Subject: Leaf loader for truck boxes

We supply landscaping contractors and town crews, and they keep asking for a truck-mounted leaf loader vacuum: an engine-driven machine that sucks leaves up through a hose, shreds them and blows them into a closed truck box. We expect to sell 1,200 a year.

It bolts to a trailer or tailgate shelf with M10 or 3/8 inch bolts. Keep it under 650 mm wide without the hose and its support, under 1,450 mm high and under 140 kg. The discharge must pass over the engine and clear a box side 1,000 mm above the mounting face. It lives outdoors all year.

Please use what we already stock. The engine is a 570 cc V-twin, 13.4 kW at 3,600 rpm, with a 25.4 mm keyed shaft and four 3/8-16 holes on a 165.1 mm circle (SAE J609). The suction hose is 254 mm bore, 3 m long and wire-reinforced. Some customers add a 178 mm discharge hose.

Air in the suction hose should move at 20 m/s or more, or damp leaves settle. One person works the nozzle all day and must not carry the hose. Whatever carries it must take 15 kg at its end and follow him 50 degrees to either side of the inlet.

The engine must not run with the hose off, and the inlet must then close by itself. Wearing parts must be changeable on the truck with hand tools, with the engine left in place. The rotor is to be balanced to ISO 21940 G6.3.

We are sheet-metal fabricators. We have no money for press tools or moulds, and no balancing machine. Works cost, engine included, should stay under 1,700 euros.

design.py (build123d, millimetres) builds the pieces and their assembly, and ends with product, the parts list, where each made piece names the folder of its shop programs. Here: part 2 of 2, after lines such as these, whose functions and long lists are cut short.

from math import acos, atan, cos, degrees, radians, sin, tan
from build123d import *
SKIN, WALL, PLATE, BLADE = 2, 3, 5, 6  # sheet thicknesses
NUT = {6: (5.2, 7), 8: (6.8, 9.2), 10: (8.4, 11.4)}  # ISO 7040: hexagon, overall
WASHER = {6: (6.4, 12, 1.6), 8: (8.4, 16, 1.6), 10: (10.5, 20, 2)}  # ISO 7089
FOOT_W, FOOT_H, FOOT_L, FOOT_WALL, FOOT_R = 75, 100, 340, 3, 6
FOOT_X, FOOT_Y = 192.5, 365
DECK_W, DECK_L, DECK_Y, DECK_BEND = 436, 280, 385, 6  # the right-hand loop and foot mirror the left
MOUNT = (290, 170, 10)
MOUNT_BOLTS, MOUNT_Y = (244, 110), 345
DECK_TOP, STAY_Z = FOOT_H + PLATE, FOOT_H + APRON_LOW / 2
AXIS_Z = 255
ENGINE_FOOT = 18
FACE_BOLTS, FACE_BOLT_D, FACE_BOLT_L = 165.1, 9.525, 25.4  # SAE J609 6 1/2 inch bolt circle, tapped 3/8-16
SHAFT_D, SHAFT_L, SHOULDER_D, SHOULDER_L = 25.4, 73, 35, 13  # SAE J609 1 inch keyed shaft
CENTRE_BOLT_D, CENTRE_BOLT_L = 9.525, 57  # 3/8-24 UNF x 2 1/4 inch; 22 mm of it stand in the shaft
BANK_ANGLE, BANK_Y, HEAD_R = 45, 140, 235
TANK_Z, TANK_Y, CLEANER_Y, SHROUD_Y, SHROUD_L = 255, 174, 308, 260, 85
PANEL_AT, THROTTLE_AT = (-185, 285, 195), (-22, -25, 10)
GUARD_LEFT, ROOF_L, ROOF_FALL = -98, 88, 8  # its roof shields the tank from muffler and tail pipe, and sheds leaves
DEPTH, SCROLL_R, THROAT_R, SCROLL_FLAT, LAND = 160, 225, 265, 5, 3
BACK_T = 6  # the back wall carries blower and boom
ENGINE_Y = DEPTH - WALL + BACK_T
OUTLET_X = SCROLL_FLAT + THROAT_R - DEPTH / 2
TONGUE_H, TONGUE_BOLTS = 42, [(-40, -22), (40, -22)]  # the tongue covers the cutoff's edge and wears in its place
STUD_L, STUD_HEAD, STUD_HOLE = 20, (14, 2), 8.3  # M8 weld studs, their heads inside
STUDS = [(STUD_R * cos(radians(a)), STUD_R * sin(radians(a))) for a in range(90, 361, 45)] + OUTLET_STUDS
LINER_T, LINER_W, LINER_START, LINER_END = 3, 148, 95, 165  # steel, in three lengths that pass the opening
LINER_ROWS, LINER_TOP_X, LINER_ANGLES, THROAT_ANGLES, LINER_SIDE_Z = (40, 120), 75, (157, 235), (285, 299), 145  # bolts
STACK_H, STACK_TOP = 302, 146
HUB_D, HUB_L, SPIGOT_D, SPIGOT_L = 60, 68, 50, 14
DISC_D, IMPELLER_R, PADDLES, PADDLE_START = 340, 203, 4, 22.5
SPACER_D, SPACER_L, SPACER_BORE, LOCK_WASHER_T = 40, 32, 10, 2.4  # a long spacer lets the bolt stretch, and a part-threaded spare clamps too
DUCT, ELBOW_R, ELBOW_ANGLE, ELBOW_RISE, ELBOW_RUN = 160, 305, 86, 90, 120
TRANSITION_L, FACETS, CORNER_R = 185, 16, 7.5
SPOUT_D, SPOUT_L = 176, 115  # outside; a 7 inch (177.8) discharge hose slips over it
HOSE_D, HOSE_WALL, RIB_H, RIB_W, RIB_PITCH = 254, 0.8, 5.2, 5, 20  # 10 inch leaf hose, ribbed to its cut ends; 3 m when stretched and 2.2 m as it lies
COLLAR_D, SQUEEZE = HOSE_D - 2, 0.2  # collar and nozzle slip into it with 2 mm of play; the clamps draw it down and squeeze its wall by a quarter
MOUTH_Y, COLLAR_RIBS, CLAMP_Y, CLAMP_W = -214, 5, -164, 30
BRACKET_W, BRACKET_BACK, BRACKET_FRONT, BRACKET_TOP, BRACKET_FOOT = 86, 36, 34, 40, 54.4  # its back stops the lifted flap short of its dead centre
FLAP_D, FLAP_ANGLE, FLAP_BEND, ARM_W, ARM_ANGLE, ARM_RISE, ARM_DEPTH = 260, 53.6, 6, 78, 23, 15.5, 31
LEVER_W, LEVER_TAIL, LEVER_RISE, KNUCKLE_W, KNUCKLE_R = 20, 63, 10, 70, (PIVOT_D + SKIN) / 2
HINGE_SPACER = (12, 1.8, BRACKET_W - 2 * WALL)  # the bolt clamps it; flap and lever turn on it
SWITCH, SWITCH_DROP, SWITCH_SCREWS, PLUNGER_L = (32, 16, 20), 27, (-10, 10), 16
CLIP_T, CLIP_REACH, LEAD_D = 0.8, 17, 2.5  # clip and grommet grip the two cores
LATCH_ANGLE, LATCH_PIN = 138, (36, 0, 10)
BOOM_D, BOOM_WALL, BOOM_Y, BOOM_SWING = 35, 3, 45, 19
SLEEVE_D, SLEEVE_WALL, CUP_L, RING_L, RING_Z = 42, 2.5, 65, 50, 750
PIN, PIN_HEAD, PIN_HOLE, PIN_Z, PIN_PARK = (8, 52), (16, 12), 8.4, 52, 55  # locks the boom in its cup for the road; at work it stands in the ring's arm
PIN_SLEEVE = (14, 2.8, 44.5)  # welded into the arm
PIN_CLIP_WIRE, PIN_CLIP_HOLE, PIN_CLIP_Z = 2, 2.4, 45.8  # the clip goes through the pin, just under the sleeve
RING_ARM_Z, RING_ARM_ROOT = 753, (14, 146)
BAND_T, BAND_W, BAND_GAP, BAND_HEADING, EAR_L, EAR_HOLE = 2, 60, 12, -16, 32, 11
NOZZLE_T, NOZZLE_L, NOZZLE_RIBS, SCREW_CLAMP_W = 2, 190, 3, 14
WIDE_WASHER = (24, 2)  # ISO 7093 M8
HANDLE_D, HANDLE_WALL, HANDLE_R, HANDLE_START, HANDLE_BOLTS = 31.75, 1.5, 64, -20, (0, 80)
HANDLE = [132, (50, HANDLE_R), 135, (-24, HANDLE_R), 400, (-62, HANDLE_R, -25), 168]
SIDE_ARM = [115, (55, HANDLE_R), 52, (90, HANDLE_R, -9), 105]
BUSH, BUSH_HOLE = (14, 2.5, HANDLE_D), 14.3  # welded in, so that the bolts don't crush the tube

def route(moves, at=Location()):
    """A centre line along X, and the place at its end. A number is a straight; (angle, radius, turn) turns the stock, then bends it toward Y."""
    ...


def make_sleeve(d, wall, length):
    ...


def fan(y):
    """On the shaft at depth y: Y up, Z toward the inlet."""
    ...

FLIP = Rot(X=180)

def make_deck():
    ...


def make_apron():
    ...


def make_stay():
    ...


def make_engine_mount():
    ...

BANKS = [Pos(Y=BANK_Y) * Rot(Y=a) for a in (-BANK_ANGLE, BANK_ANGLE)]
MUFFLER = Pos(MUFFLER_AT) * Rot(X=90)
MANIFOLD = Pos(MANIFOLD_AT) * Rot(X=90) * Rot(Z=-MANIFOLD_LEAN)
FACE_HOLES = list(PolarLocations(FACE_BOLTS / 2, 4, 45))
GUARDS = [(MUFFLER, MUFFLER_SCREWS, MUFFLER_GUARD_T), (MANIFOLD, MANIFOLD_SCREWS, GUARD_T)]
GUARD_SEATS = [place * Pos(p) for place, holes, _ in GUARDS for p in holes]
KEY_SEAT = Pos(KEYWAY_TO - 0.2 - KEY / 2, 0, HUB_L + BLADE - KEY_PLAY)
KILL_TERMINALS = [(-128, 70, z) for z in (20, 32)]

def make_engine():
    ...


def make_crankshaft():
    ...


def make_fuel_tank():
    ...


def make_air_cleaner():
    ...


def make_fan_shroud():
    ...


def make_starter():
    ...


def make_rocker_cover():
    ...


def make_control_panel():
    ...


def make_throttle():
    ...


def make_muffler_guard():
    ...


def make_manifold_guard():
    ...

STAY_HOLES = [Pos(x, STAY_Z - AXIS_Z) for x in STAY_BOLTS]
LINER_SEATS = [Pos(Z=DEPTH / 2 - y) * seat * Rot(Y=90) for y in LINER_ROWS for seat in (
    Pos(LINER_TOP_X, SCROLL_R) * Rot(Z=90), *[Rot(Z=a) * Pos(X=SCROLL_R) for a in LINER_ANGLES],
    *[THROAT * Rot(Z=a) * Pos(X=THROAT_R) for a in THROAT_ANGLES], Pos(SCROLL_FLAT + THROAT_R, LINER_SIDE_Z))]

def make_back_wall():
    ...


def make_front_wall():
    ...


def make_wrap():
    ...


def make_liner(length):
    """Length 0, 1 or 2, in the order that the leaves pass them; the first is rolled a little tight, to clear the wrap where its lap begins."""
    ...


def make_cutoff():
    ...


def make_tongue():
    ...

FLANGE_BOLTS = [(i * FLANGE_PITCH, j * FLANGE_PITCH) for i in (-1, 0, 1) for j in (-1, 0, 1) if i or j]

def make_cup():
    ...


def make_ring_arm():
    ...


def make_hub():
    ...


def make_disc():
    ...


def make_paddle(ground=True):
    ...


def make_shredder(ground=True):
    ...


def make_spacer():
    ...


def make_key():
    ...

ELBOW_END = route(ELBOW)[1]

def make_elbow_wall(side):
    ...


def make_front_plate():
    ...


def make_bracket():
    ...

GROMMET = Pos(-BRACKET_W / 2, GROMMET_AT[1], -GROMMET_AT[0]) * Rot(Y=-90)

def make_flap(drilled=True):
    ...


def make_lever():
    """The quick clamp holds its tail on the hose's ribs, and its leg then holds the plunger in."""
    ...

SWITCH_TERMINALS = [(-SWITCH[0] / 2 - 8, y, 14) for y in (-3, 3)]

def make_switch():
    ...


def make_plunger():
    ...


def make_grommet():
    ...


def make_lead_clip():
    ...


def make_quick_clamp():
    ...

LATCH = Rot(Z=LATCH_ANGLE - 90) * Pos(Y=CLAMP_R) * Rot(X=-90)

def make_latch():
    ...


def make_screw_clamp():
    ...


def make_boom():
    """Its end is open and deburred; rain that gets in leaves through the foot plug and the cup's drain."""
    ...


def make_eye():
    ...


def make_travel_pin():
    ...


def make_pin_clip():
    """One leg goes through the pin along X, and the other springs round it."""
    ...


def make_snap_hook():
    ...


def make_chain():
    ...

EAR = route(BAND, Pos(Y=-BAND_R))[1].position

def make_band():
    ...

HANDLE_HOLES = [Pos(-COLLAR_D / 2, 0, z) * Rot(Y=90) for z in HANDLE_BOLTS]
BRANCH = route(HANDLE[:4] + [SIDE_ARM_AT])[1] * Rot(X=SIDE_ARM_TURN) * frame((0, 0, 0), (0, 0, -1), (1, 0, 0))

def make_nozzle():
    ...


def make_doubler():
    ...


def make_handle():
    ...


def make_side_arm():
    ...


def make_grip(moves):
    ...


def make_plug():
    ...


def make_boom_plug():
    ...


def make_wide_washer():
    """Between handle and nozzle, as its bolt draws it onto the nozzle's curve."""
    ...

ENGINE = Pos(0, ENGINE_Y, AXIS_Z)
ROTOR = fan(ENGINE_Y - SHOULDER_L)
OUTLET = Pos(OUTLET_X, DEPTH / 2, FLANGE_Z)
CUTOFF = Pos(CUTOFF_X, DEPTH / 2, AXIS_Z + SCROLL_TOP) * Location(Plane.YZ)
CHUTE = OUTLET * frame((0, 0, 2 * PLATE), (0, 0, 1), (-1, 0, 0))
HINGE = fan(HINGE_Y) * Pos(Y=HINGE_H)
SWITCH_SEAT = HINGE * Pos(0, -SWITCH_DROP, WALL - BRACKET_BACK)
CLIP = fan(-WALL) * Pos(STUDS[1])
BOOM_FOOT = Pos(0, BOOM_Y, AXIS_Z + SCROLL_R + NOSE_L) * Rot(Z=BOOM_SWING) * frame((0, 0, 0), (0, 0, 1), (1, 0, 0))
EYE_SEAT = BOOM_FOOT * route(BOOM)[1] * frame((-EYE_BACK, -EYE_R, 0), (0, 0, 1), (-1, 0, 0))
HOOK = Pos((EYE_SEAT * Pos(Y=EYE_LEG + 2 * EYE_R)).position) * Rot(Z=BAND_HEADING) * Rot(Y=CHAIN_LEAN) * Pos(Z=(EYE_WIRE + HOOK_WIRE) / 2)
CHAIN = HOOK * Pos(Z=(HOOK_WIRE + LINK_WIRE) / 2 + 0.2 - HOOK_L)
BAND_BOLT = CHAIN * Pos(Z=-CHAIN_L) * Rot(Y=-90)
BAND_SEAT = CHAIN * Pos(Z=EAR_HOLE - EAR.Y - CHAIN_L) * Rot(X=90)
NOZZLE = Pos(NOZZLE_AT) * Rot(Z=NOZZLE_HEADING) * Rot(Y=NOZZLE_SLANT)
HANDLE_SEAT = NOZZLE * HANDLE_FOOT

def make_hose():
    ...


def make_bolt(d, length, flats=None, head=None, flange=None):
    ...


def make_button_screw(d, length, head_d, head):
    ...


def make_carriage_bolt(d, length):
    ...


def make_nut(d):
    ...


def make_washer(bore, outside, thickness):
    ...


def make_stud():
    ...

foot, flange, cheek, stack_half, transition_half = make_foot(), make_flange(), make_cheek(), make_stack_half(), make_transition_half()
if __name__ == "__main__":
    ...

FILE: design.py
    paddle, rocker_cover, plug, stud, bush = make_paddle(), make_rocker_cover(), make_plug(), make_stud(), make_sleeve(*BUSH)
    nut, washer = {d: make_nut(d) for d in NUT}, {d: make_washer(*WASHER[d]) for d in WASHER}
    engine_bolt, stay_bolt, handle_bolt = make_bolt(10, 55), make_bolt(10, 30), make_bolt(8, 50)
    face_bolt, guard_screw = make_bolt(FACE_BOLT_D, FACE_BOLT_L, 14.3, 8.6, 20.6), make_bolt(6, 12, flange=14)
    liner_bolt, flange_bolt, switch_screw = make_carriage_bolt(8, 20), make_button_screw(8, 25, 14, 4.4), make_button_screw(4, 12, 7.6, 2.2)
    wide_washer = make_wide_washer()

    mounts = [Pos(0, MOUNT_Y, FOOT_H) * p for p in GridLocations(*MOUNT_BOLTS, 2, 2)]
    engine_seats = [p * Pos(Z=PLATE + MOUNT[2] + ENGINE_FOOT) for p in mounts]
    face_seats, stay_seats = ([fan(DEPTH - WALL) * p for p in holes] for holes in (FACE_HOLES, STAY_HOLES))
    liner_seats = [fan(DEPTH / 2) * p for p in LINER_SEATS]
    liner_sags = [0, 0.25, 0.2, 0.2, 0.2, 0] * len(LINER_ROWS)  # the heads bridge the liner's curve
    handle_seats = [NOZZLE * p for p in HANDLE_HOLES]
    ear = EAR.X + BAND_T / 2
    outward = Rot(Y=90)
    flange_heads, flange_nuts = ([OUTLET * Pos(p) * side for p in FLANGE_BOLTS] for side in (Pos(Z=2 * PLATE), FLIP))
    handle_ends = [HANDLE_SEAT * end * outward for end in (route(HANDLE)[1], BRANCH * route(SIDE_ARM)[1])]

    assembly = Compound(children=[
        *[Pos(x, FOOT_Y, FOOT_H / 2) * foot for x in (-FOOT_X, FOOT_X)],  # Foot
        Pos(0, DECK_Y, FOOT_H) * make_deck(),  # Deck-1
        Pos(0, DECK_Y - DECK_L / 2, FOOT_H) * Rot(X=90) * make_apron(),  # Apron-1
        Pos(0, ENGINE_Y, STAY_Z) * Rot(X=90) * make_stay(),  # Stay-1
        Pos(0, MOUNT_Y, DECK_TOP) * make_engine_mount(),  # Engine mount-1
        ENGINE * make_engine(),  # Engine-1
        ROTOR * make_crankshaft(),  # Crankshaft-1
        ENGINE * Pos(0, TANK_Y, TANK_Z) * make_fuel_tank(),  # Fuel tank-1
        ENGINE * Pos(0, CLEANER_Y, TANK_Z) * make_air_cleaner(),  # Air cleaner-1
        ENGINE * Pos(Y=SHROUD_Y) * make_fan_shroud(),  # Fan shroud-1
        ENGINE * Pos(Y=SHROUD_Y + SHROUD_L) * make_starter(),  # Recoil starter-1
        *[ENGINE * bank * Pos(Z=HEAD_R) * rocker_cover for bank in BANKS],  # Rocker cover
        ENGINE * Pos(PANEL_AT) * make_control_panel(),  # Control panel-1
        ENGINE * Pos(PANEL_AT) * Pos(THROTTLE_AT) * Rot(Y=-90) * make_throttle(),  # Throttle-1
        ENGINE * MUFFLER * make_muffler_guard(),  # Muffler guard-1
        ENGINE * MANIFOLD * make_manifold_guard(),  # Manifold guard-1
        *[ENGINE * place * Pos(*p, t) * guard_screw for place, holes, t in GUARDS for p in holes],  # Guard screw
        *[p * washer[10] for p in engine_seats],  # Engine washer
        *[p * Pos(Z=WASHER[10][2]) * engine_bolt for p in engine_seats],  # Engine bolt
        *[p * FLIP * washer[10] for p in mounts],  # Deck washer
        *[p * FLIP * Pos(Z=WASHER[10][2]) * nut[10] for p in mounts],  # Engine nut
        fan(ENGINE_Y) * make_back_wall(),  # Back wall-1
        fan(DEPTH / 2) * make_wrap(),  # Wrap-1
        fan(WALL) * make_front_wall(),  # Front wall-1
        CUTOFF * make_cutoff(),  # Cutoff-1
        *[OUTLET * Pos(Z=-STACK_H) * Rot(Z=a) * stack_half for a in (0, 180)],  # Stack half
        *[OUTLET * Pos(Z=z) * flange for z in (0, PLATE)],  # Flange
        Pos(0, BOOM_Y, AXIS_Z + SCROLL_R) * make_cup(),  # Cup-1
        Pos(0, BOOM_Y, RING_Z) * make_sleeve(SLEEVE_D, SLEEVE_WALL, RING_L),  # Ring-1
        Pos(0, BOOM_Y, RING_ARM_Z) * make_ring_arm(),  # Ring arm-1
        Pos(PIN_PARK, BOOM_Y, RING_ARM_Z + 2 * PLATE - PIN_SLEEVE[2]) * make_sleeve(*PIN_SLEEVE),  # Pin sleeve-1
        *[fan(WALL) * Pos(p) * stud for p in STUDS],  # Stud
        fan(DEPTH / 2) * make_liner(0),  # Liner-1
        fan(DEPTH / 2) * make_liner(1),  # Bottom liner-1
        fan(DEPTH / 2) * make_liner(2),  # Outlet liner-1
        *[p * FLIP * Pos(Z=WALL + LINER_T + sag) * liner_bolt for p, sag in zip(liner_seats, liner_sags)],  # Liner bolt
        *[p * washer[8] for p in liner_seats],  # Liner washer
        *[p * Pos(Z=WASHER[8][2]) * nut[8] for p in liner_seats],  # Liner nut
        CUTOFF * Pos(Z=WALL) * make_tongue(),  # Tongue-1
        *[CUTOFF * Pos(x, y, WALL + BLADE) * liner_bolt for x, y in TONGUE_BOLTS],  # Tongue bolt
        *[CUTOFF * Pos(x, y, 0) * FLIP * nut[8] for x, y in TONGUE_BOLTS],  # Tongue nut
        *[p * face_bolt for p in face_seats],  # Housing bolt
        *[p * washer[10] for p in stay_seats],  # Stay washer
        *[p * Pos(Z=WASHER[10][2]) * stay_bolt for p in stay_seats],  # Stay bolt
        *[p * FLIP * Pos(Z=BACK_T + PLATE) * nut[10] for p in stay_seats],  # Stay nut
        ROTOR * KEY_SEAT * make_key(),  # Key-1
        ROTOR * make_hub(),  # Hub-1
        ROTOR * Pos(Z=SPIGOT_L - BLADE) * make_disc(),  # Impeller disc-1
        *[ROTOR * Rot(Z=PADDLE_START + i * 360 / PADDLES) * Pos(0, BLADE / 2, SPIGOT_L) * Rot(X=90) * paddle for i in range(PADDLES)],  # Paddle
        ROTOR * Pos(Z=HUB_L) * make_shredder(),  # Shredder-1
        ROTOR * Pos(Z=HUB_L + BLADE) * make_spacer(),  # Spacer-1
        ROTOR * Pos(Z=HUB_L + BLADE + SPACER_L) * make_washer(9.8, 17.3, LOCK_WASHER_T),  # Lock washer-1
        ROTOR * Pos(Z=HUB_L + BLADE + SPACER_L + LOCK_WASHER_T) * make_bolt(CENTRE_BOLT_D, CENTRE_BOLT_L, 14.3, 6),  # Centre bolt-1
        fan(0) * make_front_plate(),  # Front plate-1
        fan(-WALL) * make_sleeve(COLLAR_D, SKIN, -MOUTH_Y - WALL),  # Collar-1
        CLIP * make_lead_clip(),  # Lead clip-1

        *[fan(-WALL - CLIP_T * (p == STUDS[1])) * Pos(p) * nut[8] for p in STUDS],  # Plate nut
        HINGE * make_bracket(),  # Hinge bracket-1
        HINGE * Rot(X=-FLAP_ANGLE) * make_flap(),  # Flap-1
        HINGE * make_lever(),  # Interlock lever-1
        HINGE * outward * Pos(Z=WALL - BRACKET_W / 2) * make_sleeve(*HINGE_SPACER),  # Hinge spacer-1
        HINGE * Rot(Y=-90) * Pos(Z=BRACKET_W / 2) * make_bolt(8, 100),  # Hinge bolt-1
        HINGE * outward * Pos(Z=BRACKET_W / 2) * nut[8],  # Hinge nut-1
        SWITCH_SEAT * make_switch(),  # Interlock switch-1
        HINGE * Pos(0, -SWITCH_DROP, -KNUCKLE_R - SKIN / 2) * make_plunger(),  # Switch plunger-1
        *[SWITCH_SEAT * Pos(x, 0, -WALL) * FLIP * switch_screw for x in SWITCH_SCREWS],  # Switch screw
        HINGE * GROMMET * make_grommet(),  # Grommet-1
        *[CHUTE * Pos(Z=side * (DUCT + SKIN) / 2) * cheek for side in (-1, 1)],  # Cheek
        CHUTE * make_elbow_wall(1),  # Outer wall-1
        CHUTE * make_elbow_wall(-1),  # Inner wall-1
        *[CHUTE * ELBOW_END * Rot(X=a) * transition_half for a in (0, 180)],  # Transition half
        CHUTE * ELBOW_END * Pos(X=TRANSITION_L) * outward * make_sleeve(SPOUT_D, SKIN, SPOUT_L),  # Spout-1
        *[p * flange_bolt for p in flange_heads],  # Flange bolt
        *[p * nut[8] for p in flange_nuts],  # Flange nut
        BOOM_FOOT * make_boom(),  # Boom-1
        BOOM_FOOT * Rot(Y=-90) * make_boom_plug(),  # Boom plug-1
        Pos(PIN_PARK, BOOM_Y, RING_ARM_Z + 2 * PLATE) * make_travel_pin(),  # Travel pin-1
        Pos(PIN_PARK, BOOM_Y, RING_ARM_Z + 2 * PLATE - PIN_CLIP_Z) * Rot(Z=-90) * make_pin_clip(),  # Pin clip-1
        EYE_SEAT * make_eye(),  # Eye-1
        HOOK * make_snap_hook(),  # Snap hook-1
        CHAIN * make_chain(),  # Chain-1
        BAND_SEAT * make_band(),  # Hose band-1
        *[BAND_BOLT * turn * Pos(Z=ear) * washer[6] for turn in (Pos(), FLIP)],  # Band washer
        BAND_BOLT * Pos(Z=ear + WASHER[6][2]) * make_bolt(6, 70),  # Band bolt-1
        BAND_BOLT * FLIP * Pos(Z=ear + WASHER[6][2]) * nut[6],  # Band nut-1
        make_hose(),  # Hose-1
        fan(CLAMP_Y) * make_quick_clamp(),  # Quick clamp-1
        fan(CLAMP_Y) * LATCH * make_latch(),  # Clamp latch-1

        NOZZLE * Pos(Z=NOZZLE_L - (NOZZLE_RIBS - 0.5) * RIB_PITCH - SCREW_CLAMP_W / 2) * make_screw_clamp(),  # Screw clamp-1
        NOZZLE * make_nozzle(),  # Nozzle-1
        NOZZLE * make_doubler(),  # Nozzle doubler-1
        HANDLE_SEAT * make_handle(),  # Handle-1
        HANDLE_SEAT * BRANCH * make_side_arm(),  # Side arm-1
        HANDLE_SEAT * make_grip(HANDLE),  # Top grip-1
        HANDLE_SEAT * BRANCH * make_grip(SIDE_ARM),  # Side grip-1
        *[p * plug for p in handle_ends],  # Tube plug
        *[p * FLIP * Pos(Z=WIDE_WASHER[1]) * bush for p in handle_seats],  # Handle bush
        *[p * wide_washer for p in handle_seats],  # Wide washer
        *[p * Pos(Z=NOZZLE_T + WALL + 0.16) * handle_bolt for p in handle_seats],  # Handle bolt
        *[p * FLIP * Pos(Z=WIDE_WASHER[1] + HANDLE_D) * nut[8] for p in handle_seats],  # Handle nut
    ])

    GREEN, BLACK, ZINC = "#0b7548 paint", "#262626 paint", "zinc steel"
    ENGINE_UNIT = "V-twin petrol engine 570 cc 13.4 kW 3600 rpm, recoil start, with tank, muffler and stop switch"
    SWITCH_UNIT = "spring plunger safety switch, normally closed, opens at 1.5 of 6.5 mm, 20 N return spring, 12 V 5 A"
    QUICK_CLAMP = "over-centre hose clamp, adjustable 255 to 275 mm"

    def made(names, finish, material="mild steel S235"):
        return {name: {"folder": name.lower().replace(" ", "_"), "material": material, "finish": finish} for name in names}

    def bought(name, finish, material, **more):
        return {"bought": name, "finish": finish, "material": material, **more}

    def thread(male, d, pitch, start, end):
        return {"male": male, "d": d, "pitch": pitch, "from": list(start), "to": list(end)}

    def screw(name, d, pitch, length, plain=0):
        return bought(name, ZINC, "steel", threads=[thread(True, d, pitch, (0, 0, -plain), (0, 0, -length))])

    def tapped(d, pitch, depth, places):
        return [thread(False, d, pitch, p.position, (p * Pos(Z=-depth)).position) for p in places]

    def copies(name, count):
        return [f"{name}-{i + 1}" for i in range(count)]

    def put(names, way=None, travel=60, **more):
        """A step of assembly; way is a direction, or a place whose Z axis gives it."""
        way = Plane(way).z_dir if isinstance(way, Location) else way
        return {"put": names if isinstance(names, list) else [names], **({"from": list(way), "travel": travel} if way else {}), **more}

    def each(name, places, travel=30, then=None):
        """A step for each copy, along its own axis and then on its way out."""
        return [put(copy, path=[Plane(p).z_dir * travel, then(p)]) if then else put(copy, p, travel) for copy, p in zip(copies(name, len(places)), places)]

    def lead(i):
        """One core of the interlock lead, from the switch to the engine; it keeps below the manifold."""
        apart = Vector(0, 0, LEAD_D * (i - 0.5))
        points = [(SWITCH_SEAT * Pos(SWITCH_TERMINALS[i])).position, (HINGE * GROMMET * Pos(Z=8)).position + apart, (CLIP * Pos(0, CLIP_REACH, LEAD_D + CLIP_T)).position + apart,
                  Vector(-200, 15, 390) + apart, Vector(-222, 165, 345) + apart, (ENGINE * Pos(KILL_TERMINALS[i])).position]
        ways = [(-1, 0, 0), (-1, 0, 0), (-1, 0, 0), (-0.4, 1, -0.4), (0, 0.6, -1), (1, 0, 0)]
        return {"d": LEAD_D, "finish": "black rubber", "through": [["frame", list(p), way] for p, way in zip(points, ways)]}

    def aside(place):
        return (place.position.X - OUTLET_X) * 3, (place.position.Y - DEPTH / 2) * 3, 0

    LEFT, RIGHT, FRONT, BACK, BELOW, ABOVE = (-1, 0, 0), (1, 0, 0), (0, -1, 0), (0, 1, 0), (0, 0, -1), (0, 0, 1)
    engine = ["Engine-1", "Crankshaft-1", "Fuel tank-1", "Air cleaner-1", "Fan shroud-1", "Recoil starter-1", *copies("Rocker cover", 2), "Control panel-1", "Throttle-1"]
    paddles, halves, cheeks, stack = copies("Paddle", PADDLES), copies("Transition half", 2), copies("Cheek", 2), copies("Stack half", 2)
    latch_pin = fan(CLAMP_Y) * LATCH * Pos(LATCH_PIN)
    walls = ["Outer wall-1", "Inner wall-1"]
    wand = ["Nozzle-1", "Nozzle doubler-1", "Handle-1", "Side arm-1", "Top grip-1", "Side grip-1", *[c for n in ("Handle bush", "Tube plug", "Wide washer", "Handle bolt", "Handle nut") for c in copies(n, 2)]]
    seams = [  # MIG welds
        *[(a, b) for a in ("Deck-1", "Apron-1") for b in copies("Foot", 2)], ("Apron-1", "Deck-1"), ("Stay-1", "Apron-1"),
        *[(a, b) for a in ("Back wall-1", "Front wall-1") for b in ("Wrap-1", "Cutoff-1")], ("Cutoff-1", "Wrap-1"),
        *[(a, b) for a in stack for b in ("Wrap-1", "Cutoff-1", "Flange-1", "Ring arm-1")], stack, (stack[0], "Front wall-1"), (stack[1], "Back wall-1"),
        ("Cup-1", "Wrap-1"), ("Ring-1", "Ring arm-1"), ("Pin sleeve-1", "Ring arm-1"), ("Collar-1", "Front plate-1"), ("Hinge bracket-1", "Collar-1"),
        ("Impeller disc-1", "Hub-1"), *[(a, b) for a in paddles for b in ("Hub-1", "Impeller disc-1")],
        *[(a, b) for a in cheeks for b in walls], *[(a, "Flange-2") for a in cheeks + walls],
        halves, *zip(halves, cheeks[::-1]), *[(a, b) for a in halves for b in walls + ["Spout-1"]],
        ("Eye-1", "Boom-1"), ("Nozzle doubler-1", "Nozzle-1"), *[(a, "Handle-1") for a in ("Side arm-1", *copies("Handle bush", 2))],
    ]

    product = {
        "name": "Truck-mounted leaf loader",
        "yearly": 1200,
        "pieces": {
            **made(["Foot", "Deck", "Stay", "Engine mount", "Wrap", "Stack half", "Flange", "Cup", "Ring", "Pin sleeve", "Front plate",
                    "Collar", "Hinge bracket", "Cheek", "Outer wall", "Inner wall", "Transition half", "Spout"], GREEN),
            **made(["Apron", "Back wall", "Front wall", "Cutoff", "Ring arm", "Hub", "Liner", "Bottom liner", "Outlet liner", "Impeller disc", "Flap"], GREEN, "structural steel S355"),
            **made(["Paddle", "Tongue"], GREEN, "wear steel 450 HB"),
            **made(["Shredder"], BLACK, "wear steel 450 HB"),
            **made(["Boom", "Hose band", "Nozzle doubler"], BLACK, "structural steel S355"),
            **made(["Eye", "Nozzle", "Handle", "Side arm", "Handle bush", "Muffler guard"], BLACK),
            **made(["Manifold guard", "Interlock lever", "Hinge spacer"], ZINC),
            **made(["Spacer"], ZINC, "free-cutting steel 11SMnPb30"),
            "Engine": bought(ENGINE_UNIT, "#3e3f42 paint", "aluminium", grams=29000, threads=[
                *tapped(FACE_BOLT_D, 1.588, 25, [Rot(X=90) * p for p in FACE_HOLES]), *tapped(6, 1, 15, GUARD_SEATS)]),
            "Crankshaft": bought(ENGINE_UNIT, "steel", "steel", threads=tapped(CENTRE_BOLT_D, 1.058, 50, [Pos(Z=SHAFT_L)])),
            "Fuel tank": bought(ENGINE_UNIT, BLACK, "steel", grams=3000),
            "Air cleaner": bought(ENGINE_UNIT, "#38383a plastic", "PP", grams=900),
            "Fan shroud": bought(ENGINE_UNIT, "#b5232b paint", "steel", grams=2000),
            "Recoil starter": bought(ENGINE_UNIT, BLACK, "steel", grams=1100),
            "Rocker cover": bought(ENGINE_UNIT, "aluminium", "aluminium", grams=250),
            "Control panel": bought(ENGINE_UNIT, "black plastic", "PA6", grams=200),
            "Throttle": bought(ENGINE_UNIT, "#d0202a plastic", "PA6", grams=10),
            "Key": bought("square key 1/4 x 2 3/4 in", "steel", "steel"),
            "Centre bolt": screw("hexagon bolt 3/8-24 x 2 1/4 in grade 8, fully threaded", CENTRE_BOLT_D, 1.058, CENTRE_BOLT_L),
            "Housing bolt": screw("serrated flange lock bolt 3/8-16 x 1 in", FACE_BOLT_D, 1.588, FACE_BOLT_L),
            "Liner bolt": screw("carriage bolt M8x20, short square neck", 8, 1.25, 20, LINER_T),
            "Tongue bolt": screw("carriage bolt M8x20, short square neck", 8, 1.25, 20, LINER_T),
            "Guard screw": screw("serrated flange lock screw M6x12", 6, 1, 12),
            "Switch screw": screw("button head screw M4x12 with locking patch", 4, 0.7, 12),
            "Stud": bought("projection weld stud M8x20, class 8.8, unplated", "steel", "steel", threads=[thread(True, 8, 1.25, (0, 0, WALL + 1), (0, 0, STUD_L))]),
            "Lock washer": bought("lock washer 3/8 in", ZINC, "steel"),
            "Switch plunger": bought(SWITCH_UNIT, "white plastic", "acetal (POM)"),
            "Interlock switch": bought(SWITCH_UNIT, "black plastic", "PA6", grams=20, threads=tapped(4, 0.7, 12, [Pos(X=x) * FLIP for x in SWITCH_SCREWS])),
            "Grommet": bought("strain relief grommet 10 mm", "black rubber", "rubber EPDM"),
            "Lead clip": bought("cable clip 5 mm", BLACK, "steel"),
            "Hose": bought("wire-reinforced polyurethane hose 254 mm x 3 m", "#5c5c54 clear", "TPU", grams=6000, flexible=True),
            "Quick clamp": bought(QUICK_CLAMP, "#55565a paint", "steel", flexible=True),
            "Clamp latch": bought(QUICK_CLAMP, "brass", "steel", grams=120),
            "Screw clamp": bought("worm-drive bridge clamp for 254 mm spiral hose", "stainless steel", "stainless steel 304", flexible=True),
            "Chain": bought("welded chain 3.5 mm x 1.25 m", ZINC, "steel"),
            "Snap hook": bought("spring snap clip 80 mm", ZINC, "spring steel", flexible=True),
            "Top grip": bought("foam grip 1 1/4 x 9.5 in", "#3a3a3a plastic", "foam"),
            "Side grip": bought("foam grip 1 1/4 x 9.5 in, side", "#3a3a3a plastic", "foam"),
            "Tube plug": bought("ribbed tube plug for 1 1/4 in tube", "black plastic", "LDPE"),
            "Boom plug": bought("ribbed tube plug for 35 mm tube, taper nosed and drained", "black plastic", "PA6"),
            "Travel pin": bought("hitch pin 8 x 52 mm with knob, 2.4 mm cross hole at 45.8 mm", ZINC, "steel"),
            "Pin clip": bought("spring clip 2 mm for 8 mm pin", ZINC, "spring steel", flexible=True),
            "Wide washer": bought("wide washer ISO 7093 M8", ZINC, "steel"),
            **{name: {"bought": size, "finish": ZINC} for size, names in {
                "ISO4017 M10x55": ["Engine bolt"], "ISO4017 M10x30": ["Stay bolt"], "ISO4017 M8x100": ["Hinge bolt"], "ISO4017 M8x50": ["Handle bolt"],
                "ISO4017 M6x70": ["Band bolt"], "ISO7380 M8x25": ["Flange bolt"],
                "ISO7040 M10": ["Engine nut", "Stay nut"], "ISO7040 M6": ["Band nut"],
                "ISO7040 M8": ["Liner nut", "Tongue nut", "Plate nut", "Hinge nut", "Flange nut", "Handle nut"],
                "ISO7089 M10": ["Engine washer", "Deck washer", "Stay washer"], "ISO7089 M8": ["Liner washer"], "ISO7089 M6": ["Band washer"]}.items() for name in names},
        },
        "bodies": {
            "frame": [],
            "rotor": ["Crankshaft-1", "Key-1", "Hub-1", "Impeller disc-1", *paddles, "Shredder-1", "Spacer-1", "Lock washer-1", "Centre bolt-1"],
            "flap": ["Flap-1"],
            "clamp": ["Quick clamp-1"],
            "latch": ["Clamp latch-1"],
            "lever": ["Interlock lever-1"],
            "plunger": ["Switch plunger-1"],
            "pin": ["Travel pin-1", "Pin clip-1"],
            "boom": ["Boom-1", "Boom plug-1", "Eye-1", "Snap hook-1", "Chain-1", "Hose band-1", "Band bolt-1", "Band nut-1", *copies("Band washer", 2), "Screw clamp-1", *wand],
        },
        "joins": [
            *[[a, b, "weld"] for a, b in seams],
            *[[stud, "Front wall-1", "weld"] for stud in copies("Stud", len(STUDS))],  # projection welds under the heads
            ["Grommet-1", "Hinge bracket-1", "snap"],
            ["Top grip-1", "Handle-1", "press"], ["Side grip-1", "Side arm-1", "press"], ["Tube plug-1", "Handle-1", "press"], ["Tube plug-2", "Side arm-1", "press"],
            ["Boom plug-1", "Boom-1", "press"],
            ["Pin clip-1", "Travel pin-1", "snap"],  # its bent leg springs round the pin
            ["Snap hook-1", "Eye-1", "snap"], ["Snap hook-1", "Chain-1", "snap"], ["Chain-1", "Band bolt-1", "linked"],  # the hook's gate springs shut behind them
            ["Hose-1", "Collar-1", "clamp"], ["Hose band-1", "Hose-1", "clamp"],  # by the quick clamp, and by the band's bolt
            ["Hose-1", "Nozzle-1", "clamp"], ["Screw clamp-1", "Hose-1", "clamp"],  # by the screw clamp, between two ribs
        ],
        "joints": [
            {"name": "impeller", "type": "hinge", "on": "frame", "moves": "rotor", "at": ROTOR.position, "axis": FRONT},
            # at 0 the flap lies on the hose; with the hose off it falls FLAP_ANGLE further and shuts the collar
            {"name": "flap", "type": "hinge", "on": "frame", "moves": "flap", "at": HINGE.position, "axis": LEFT, "range": [0, 79.75], "holds_by": "hand"},
            # the boom swings freely at work, and is lifted out for the road
            # 65 degrees either side of the inlet; the elbow stops it on the right, and on the left only the hose does
            {"name": "swing", "type": "hinge", "on": "frame", "moves": "boom", "at": BOOM_FOOT.position, "axis": ABOVE, "range": [-84, 46], "holds_by": "hand"},
            {"name": "latch", "type": "hinge", "on": "clamp", "moves": "latch", "at": latch_pin.position, "axis": Plane(latch_pin).y_dir, "range": [0, 70], "holds_by": ["Clamp latch-1", "Quick clamp-1"]},
            # the opened clamp slides off the lever's tail, and the hose then pulls right off the collar
            {"name": "release", "type": "slide", "on": "frame", "moves": "clamp", "at": fan(CLAMP_Y).position, "axis": FRONT, "range": [-1, 34], "after": {"latch": 70}, "holds_by": ["Quick clamp-1", "Hose-1"]},
            {"name": "interlock", "type": "hinge", "on": "frame", "moves": "lever", "at": HINGE.position, "axis": LEFT, "range": [0, 74.4], "after": {"latch": 70, "release": 33}, "holds_by": ["Interlock lever-1", "Quick clamp-1"]},
            {"name": "plunger", "type": "slide", "on": "frame", "moves": "plunger", "at": SWITCH_SEAT.position, "axis": FRONT, "range": [0, 4]},
            # the parked travel pin may turn in its sleeve; its clip clears the boom all the way round
            {"name": "pin", "type": "hinge", "on": "frame", "moves": "pin", "at": Pos(PIN_PARK, BOOM_Y, RING_ARM_Z).position, "axis": ABOVE, "holds_by": "hand"},
        ],
        "followers": [{"joint": "plunger", "between": ["Switch plunger-1", "Interlock lever-1"], "toward": 1}],
        "slings": [["Hose-1", "frame", "boom"]],  # the hose is fast to collar and band, and bends as the boom swings
        "stops": [{"joint": "flap", "at": 79.75, "between": ["Flap-1", "Hinge bracket-1"]}, {"joint": "swing", "at": 46, "between": ["Boom-1", "Cheek-2"]}],
        "cables": [lead(0), lead(1)],
        "order": [
            put(copies("Foot", 2)), put("Deck-1", ABOVE), put("Apron-1", ABOVE, 160), put("Stay-1", FRONT), put("Engine mount-1", ABOVE, 160), put(engine, ABOVE, 200),
            put(copies("Engine washer", 4), path=[(0, 0, 58), (0, -400, 0)]), put(copies("Engine bolt", 4), path=[(0, 0, 61), (0, -400, 0)]),
            put("Muffler guard-1", MUFFLER * Rot(X=-ROOF_FALL), 120), put("Manifold guard-1", FRONT), put(copies("Guard screw", len(GUARD_SEATS)), FRONT),
            {"group": "housing", "steps": [
                put("Front wall-1"), put(copies("Stud", len(STUDS)), BACK), put("Wrap-1", BACK), put("Cutoff-1", BACK, 180), put("Back wall-1", BACK),
                put(stack[0], ABOVE), put(stack[1], ABOVE, 320), put("Flange-1", ABOVE), put("Cup-1", ABOVE), put("Ring arm-1", LEFT), put("Ring-1", LEFT), put("Pin sleeve-1", ABOVE),
                put("Bottom liner-1", path=[(65, 0, 115), (0, -200, 0)]), put("Outlet liner-1", path=[(-4, 0, 10), (-171, 0, 5), (0, -200, 0)]),
                put("Liner-1", path=[(12, 0, -45), (48, 0, -55), (0, -200, 0)]),
                *each("Liner bolt", [p * FLIP for p in liner_seats], 150, lambda p: (0, -250, 0)), *each("Liner washer", liner_seats), *each("Liner nut", liner_seats),
                put("Tongue-1", path=[(4, 0, 0), (0, 0, -66), (0, -200, 0)]),
                put(copies("Tongue bolt", 2), path=[(25, 0, 0), (0, 0, -110), (0, -250, 0)]), put(copies("Tongue nut", 2), path=[(-13, 0, 0), (0, 0, -110), (0, -250, 0)])]},
            put("@housing", FRONT, 120), put(copies("Housing bolt", 4), FRONT, 200), put(copies("Stay washer", 2), FRONT, 200), put(copies("Stay bolt", 2), FRONT, 200),
            put(copies("Stay nut", 2), path=[(0, 20, 0), (0, 0, -80)]),
            put(copies("Deck washer", 4), BELOW), put(copies("Engine nut", 4), BELOW),  # only now, when the housing has drawn the engine to its place
            put("Key-1", FRONT, 200),
            {"group": "impeller", "steps": [put("Hub-1"), put("Impeller disc-1", BACK), put(paddles, FRONT, 130)]},
            put("@impeller", FRONT, 200), *[put(name, FRONT, 200) for name in ("Shredder-1", "Spacer-1", "Lock washer-1", "Centre bolt-1")],
            {"group": "inlet", "steps": [
                put("Front plate-1"), put("Collar-1", FRONT), put("Hinge bracket-1", ABOVE, 120), put(["Interlock switch-1", "Switch plunger-1"], ABOVE, 100), put(copies("Switch screw", 2), BACK, 20),
                put("Grommet-1", LEFT)]},
            put("@inlet", FRONT), put("Lead clip-1", FRONT), put(copies("Plate nut", len(STUDS)), FRONT, 250),
            {"group": "flap", "steps": [put("Flap-1"), put("Interlock lever-1", BELOW, 100), put("Hinge spacer-1", LEFT, 100)]},
            put("@flap", ABOVE, 200), put("Hinge bolt-1", LEFT, 250), put("Hinge nut-1", RIGHT, 250),
            {"group": "elbow", "steps": [
                put(cheeks[0]), put(walls, LEFT), put(cheeks[1], LEFT), put("Flange-2", BELOW), put(halves[0], LEFT, 120), put(halves[1], RIGHT, 120), put("Spout-1", CHUTE * ELBOW_END * outward)]},
            put("@elbow", ABOVE),  # it bolts on in any of four directions; one is drawn
            *each("Flange bolt", flange_heads, 30, aside), *each("Flange nut", flange_nuts, 15.5, aside),
            {"group": "boom", "steps": [put("Boom-1"), put("Eye-1", EYE_SEAT * FLIP), put("Boom plug-1", BELOW)]},
            put("@boom", ABOVE, 340), put("Travel pin-1", ABOVE), put("Pin clip-1", FRONT),
            {"group": "nozzle", "steps": [put("Nozzle-1"), put("Nozzle doubler-1", NOZZLE, 240)]},

            {"group": "wand", "steps": [
                put("Handle-1"), put(copies("Handle bush", 2), handle_seats[0]), put("Side arm-1", HANDLE_SEAT * BRANCH * outward),
                put("Top grip-1", along="Handle-1"), put("Side grip-1", along="Side arm-1"),
                *each("Tube plug", handle_ends), put(copies("Wide washer", 2), handle_seats[0]), put("@nozzle", handle_seats[0]),
                put(copies("Handle bolt", 2), handle_seats[0]), put(copies("Handle nut", 2), handle_seats[0] * FLIP)]},
            {"group": "hose", "steps": [
                put("Hose-1"), put("Hose band-1", along="Hose-1"), put("Screw clamp-1", NOZZLE * FLIP), put("@wand", NOZZLE * FLIP, 70), put(["Quick clamp-1", "Clamp latch-1"], BACK, 100)]},
            put("@hose", FRONT, 110, aside={"Flap-1": [0, 0, 150]}),  # the flap is swung up for it
            put("Snap hook-1", in_place="opened"), put("Chain-1", in_place="threaded"),
            put("Band washer-1", BAND_BOLT), put("Band bolt-1", BAND_BOLT, 80), put("Band washer-2", BAND_BOLT * FLIP), put("Band nut-1", BAND_BOLT * FLIP),
        ],
        "show": [
            {"move": {"flap": 70}, "seconds": 0.8}, {"move": {"flap": 0}, "seconds": 0.7},
            {"move": {"impeller": 720, "swing": 12}, "seconds": 1.2, "steady": True},
            {"move": {"impeller": 2160, "swing": -12}, "seconds": 2.4, "steady": True},
            {"move": {"impeller": 2880, "swing": 0}, "seconds": 1.2, "steady": True},
        ],
        "carries": [{"on": ["Eye-1"], "newtons": 200}],
        "spec": {
            "size": [None, None, 1300],
            "grams": 126000,
            "loads": [{"joint": "impeller", "newton_metres": 36}, {"on": "Eye-1", "newtons": 200, "way": BELOW}],
            "flows": [{"of": "air", "bar": 0.04, "in": (NOZZLE * Pos(Z=NOZZLE_L / 2)).position, "out": (CHUTE * ELBOW_END * Pos(X=TRANSITION_L + SPOUT_L / 2)).position, "bore": 140}],
        },
        "stands": False,
        "mounted": copies("Foot", 2),  # it overhangs its feet, and works only when bolted to the vehicle
    }
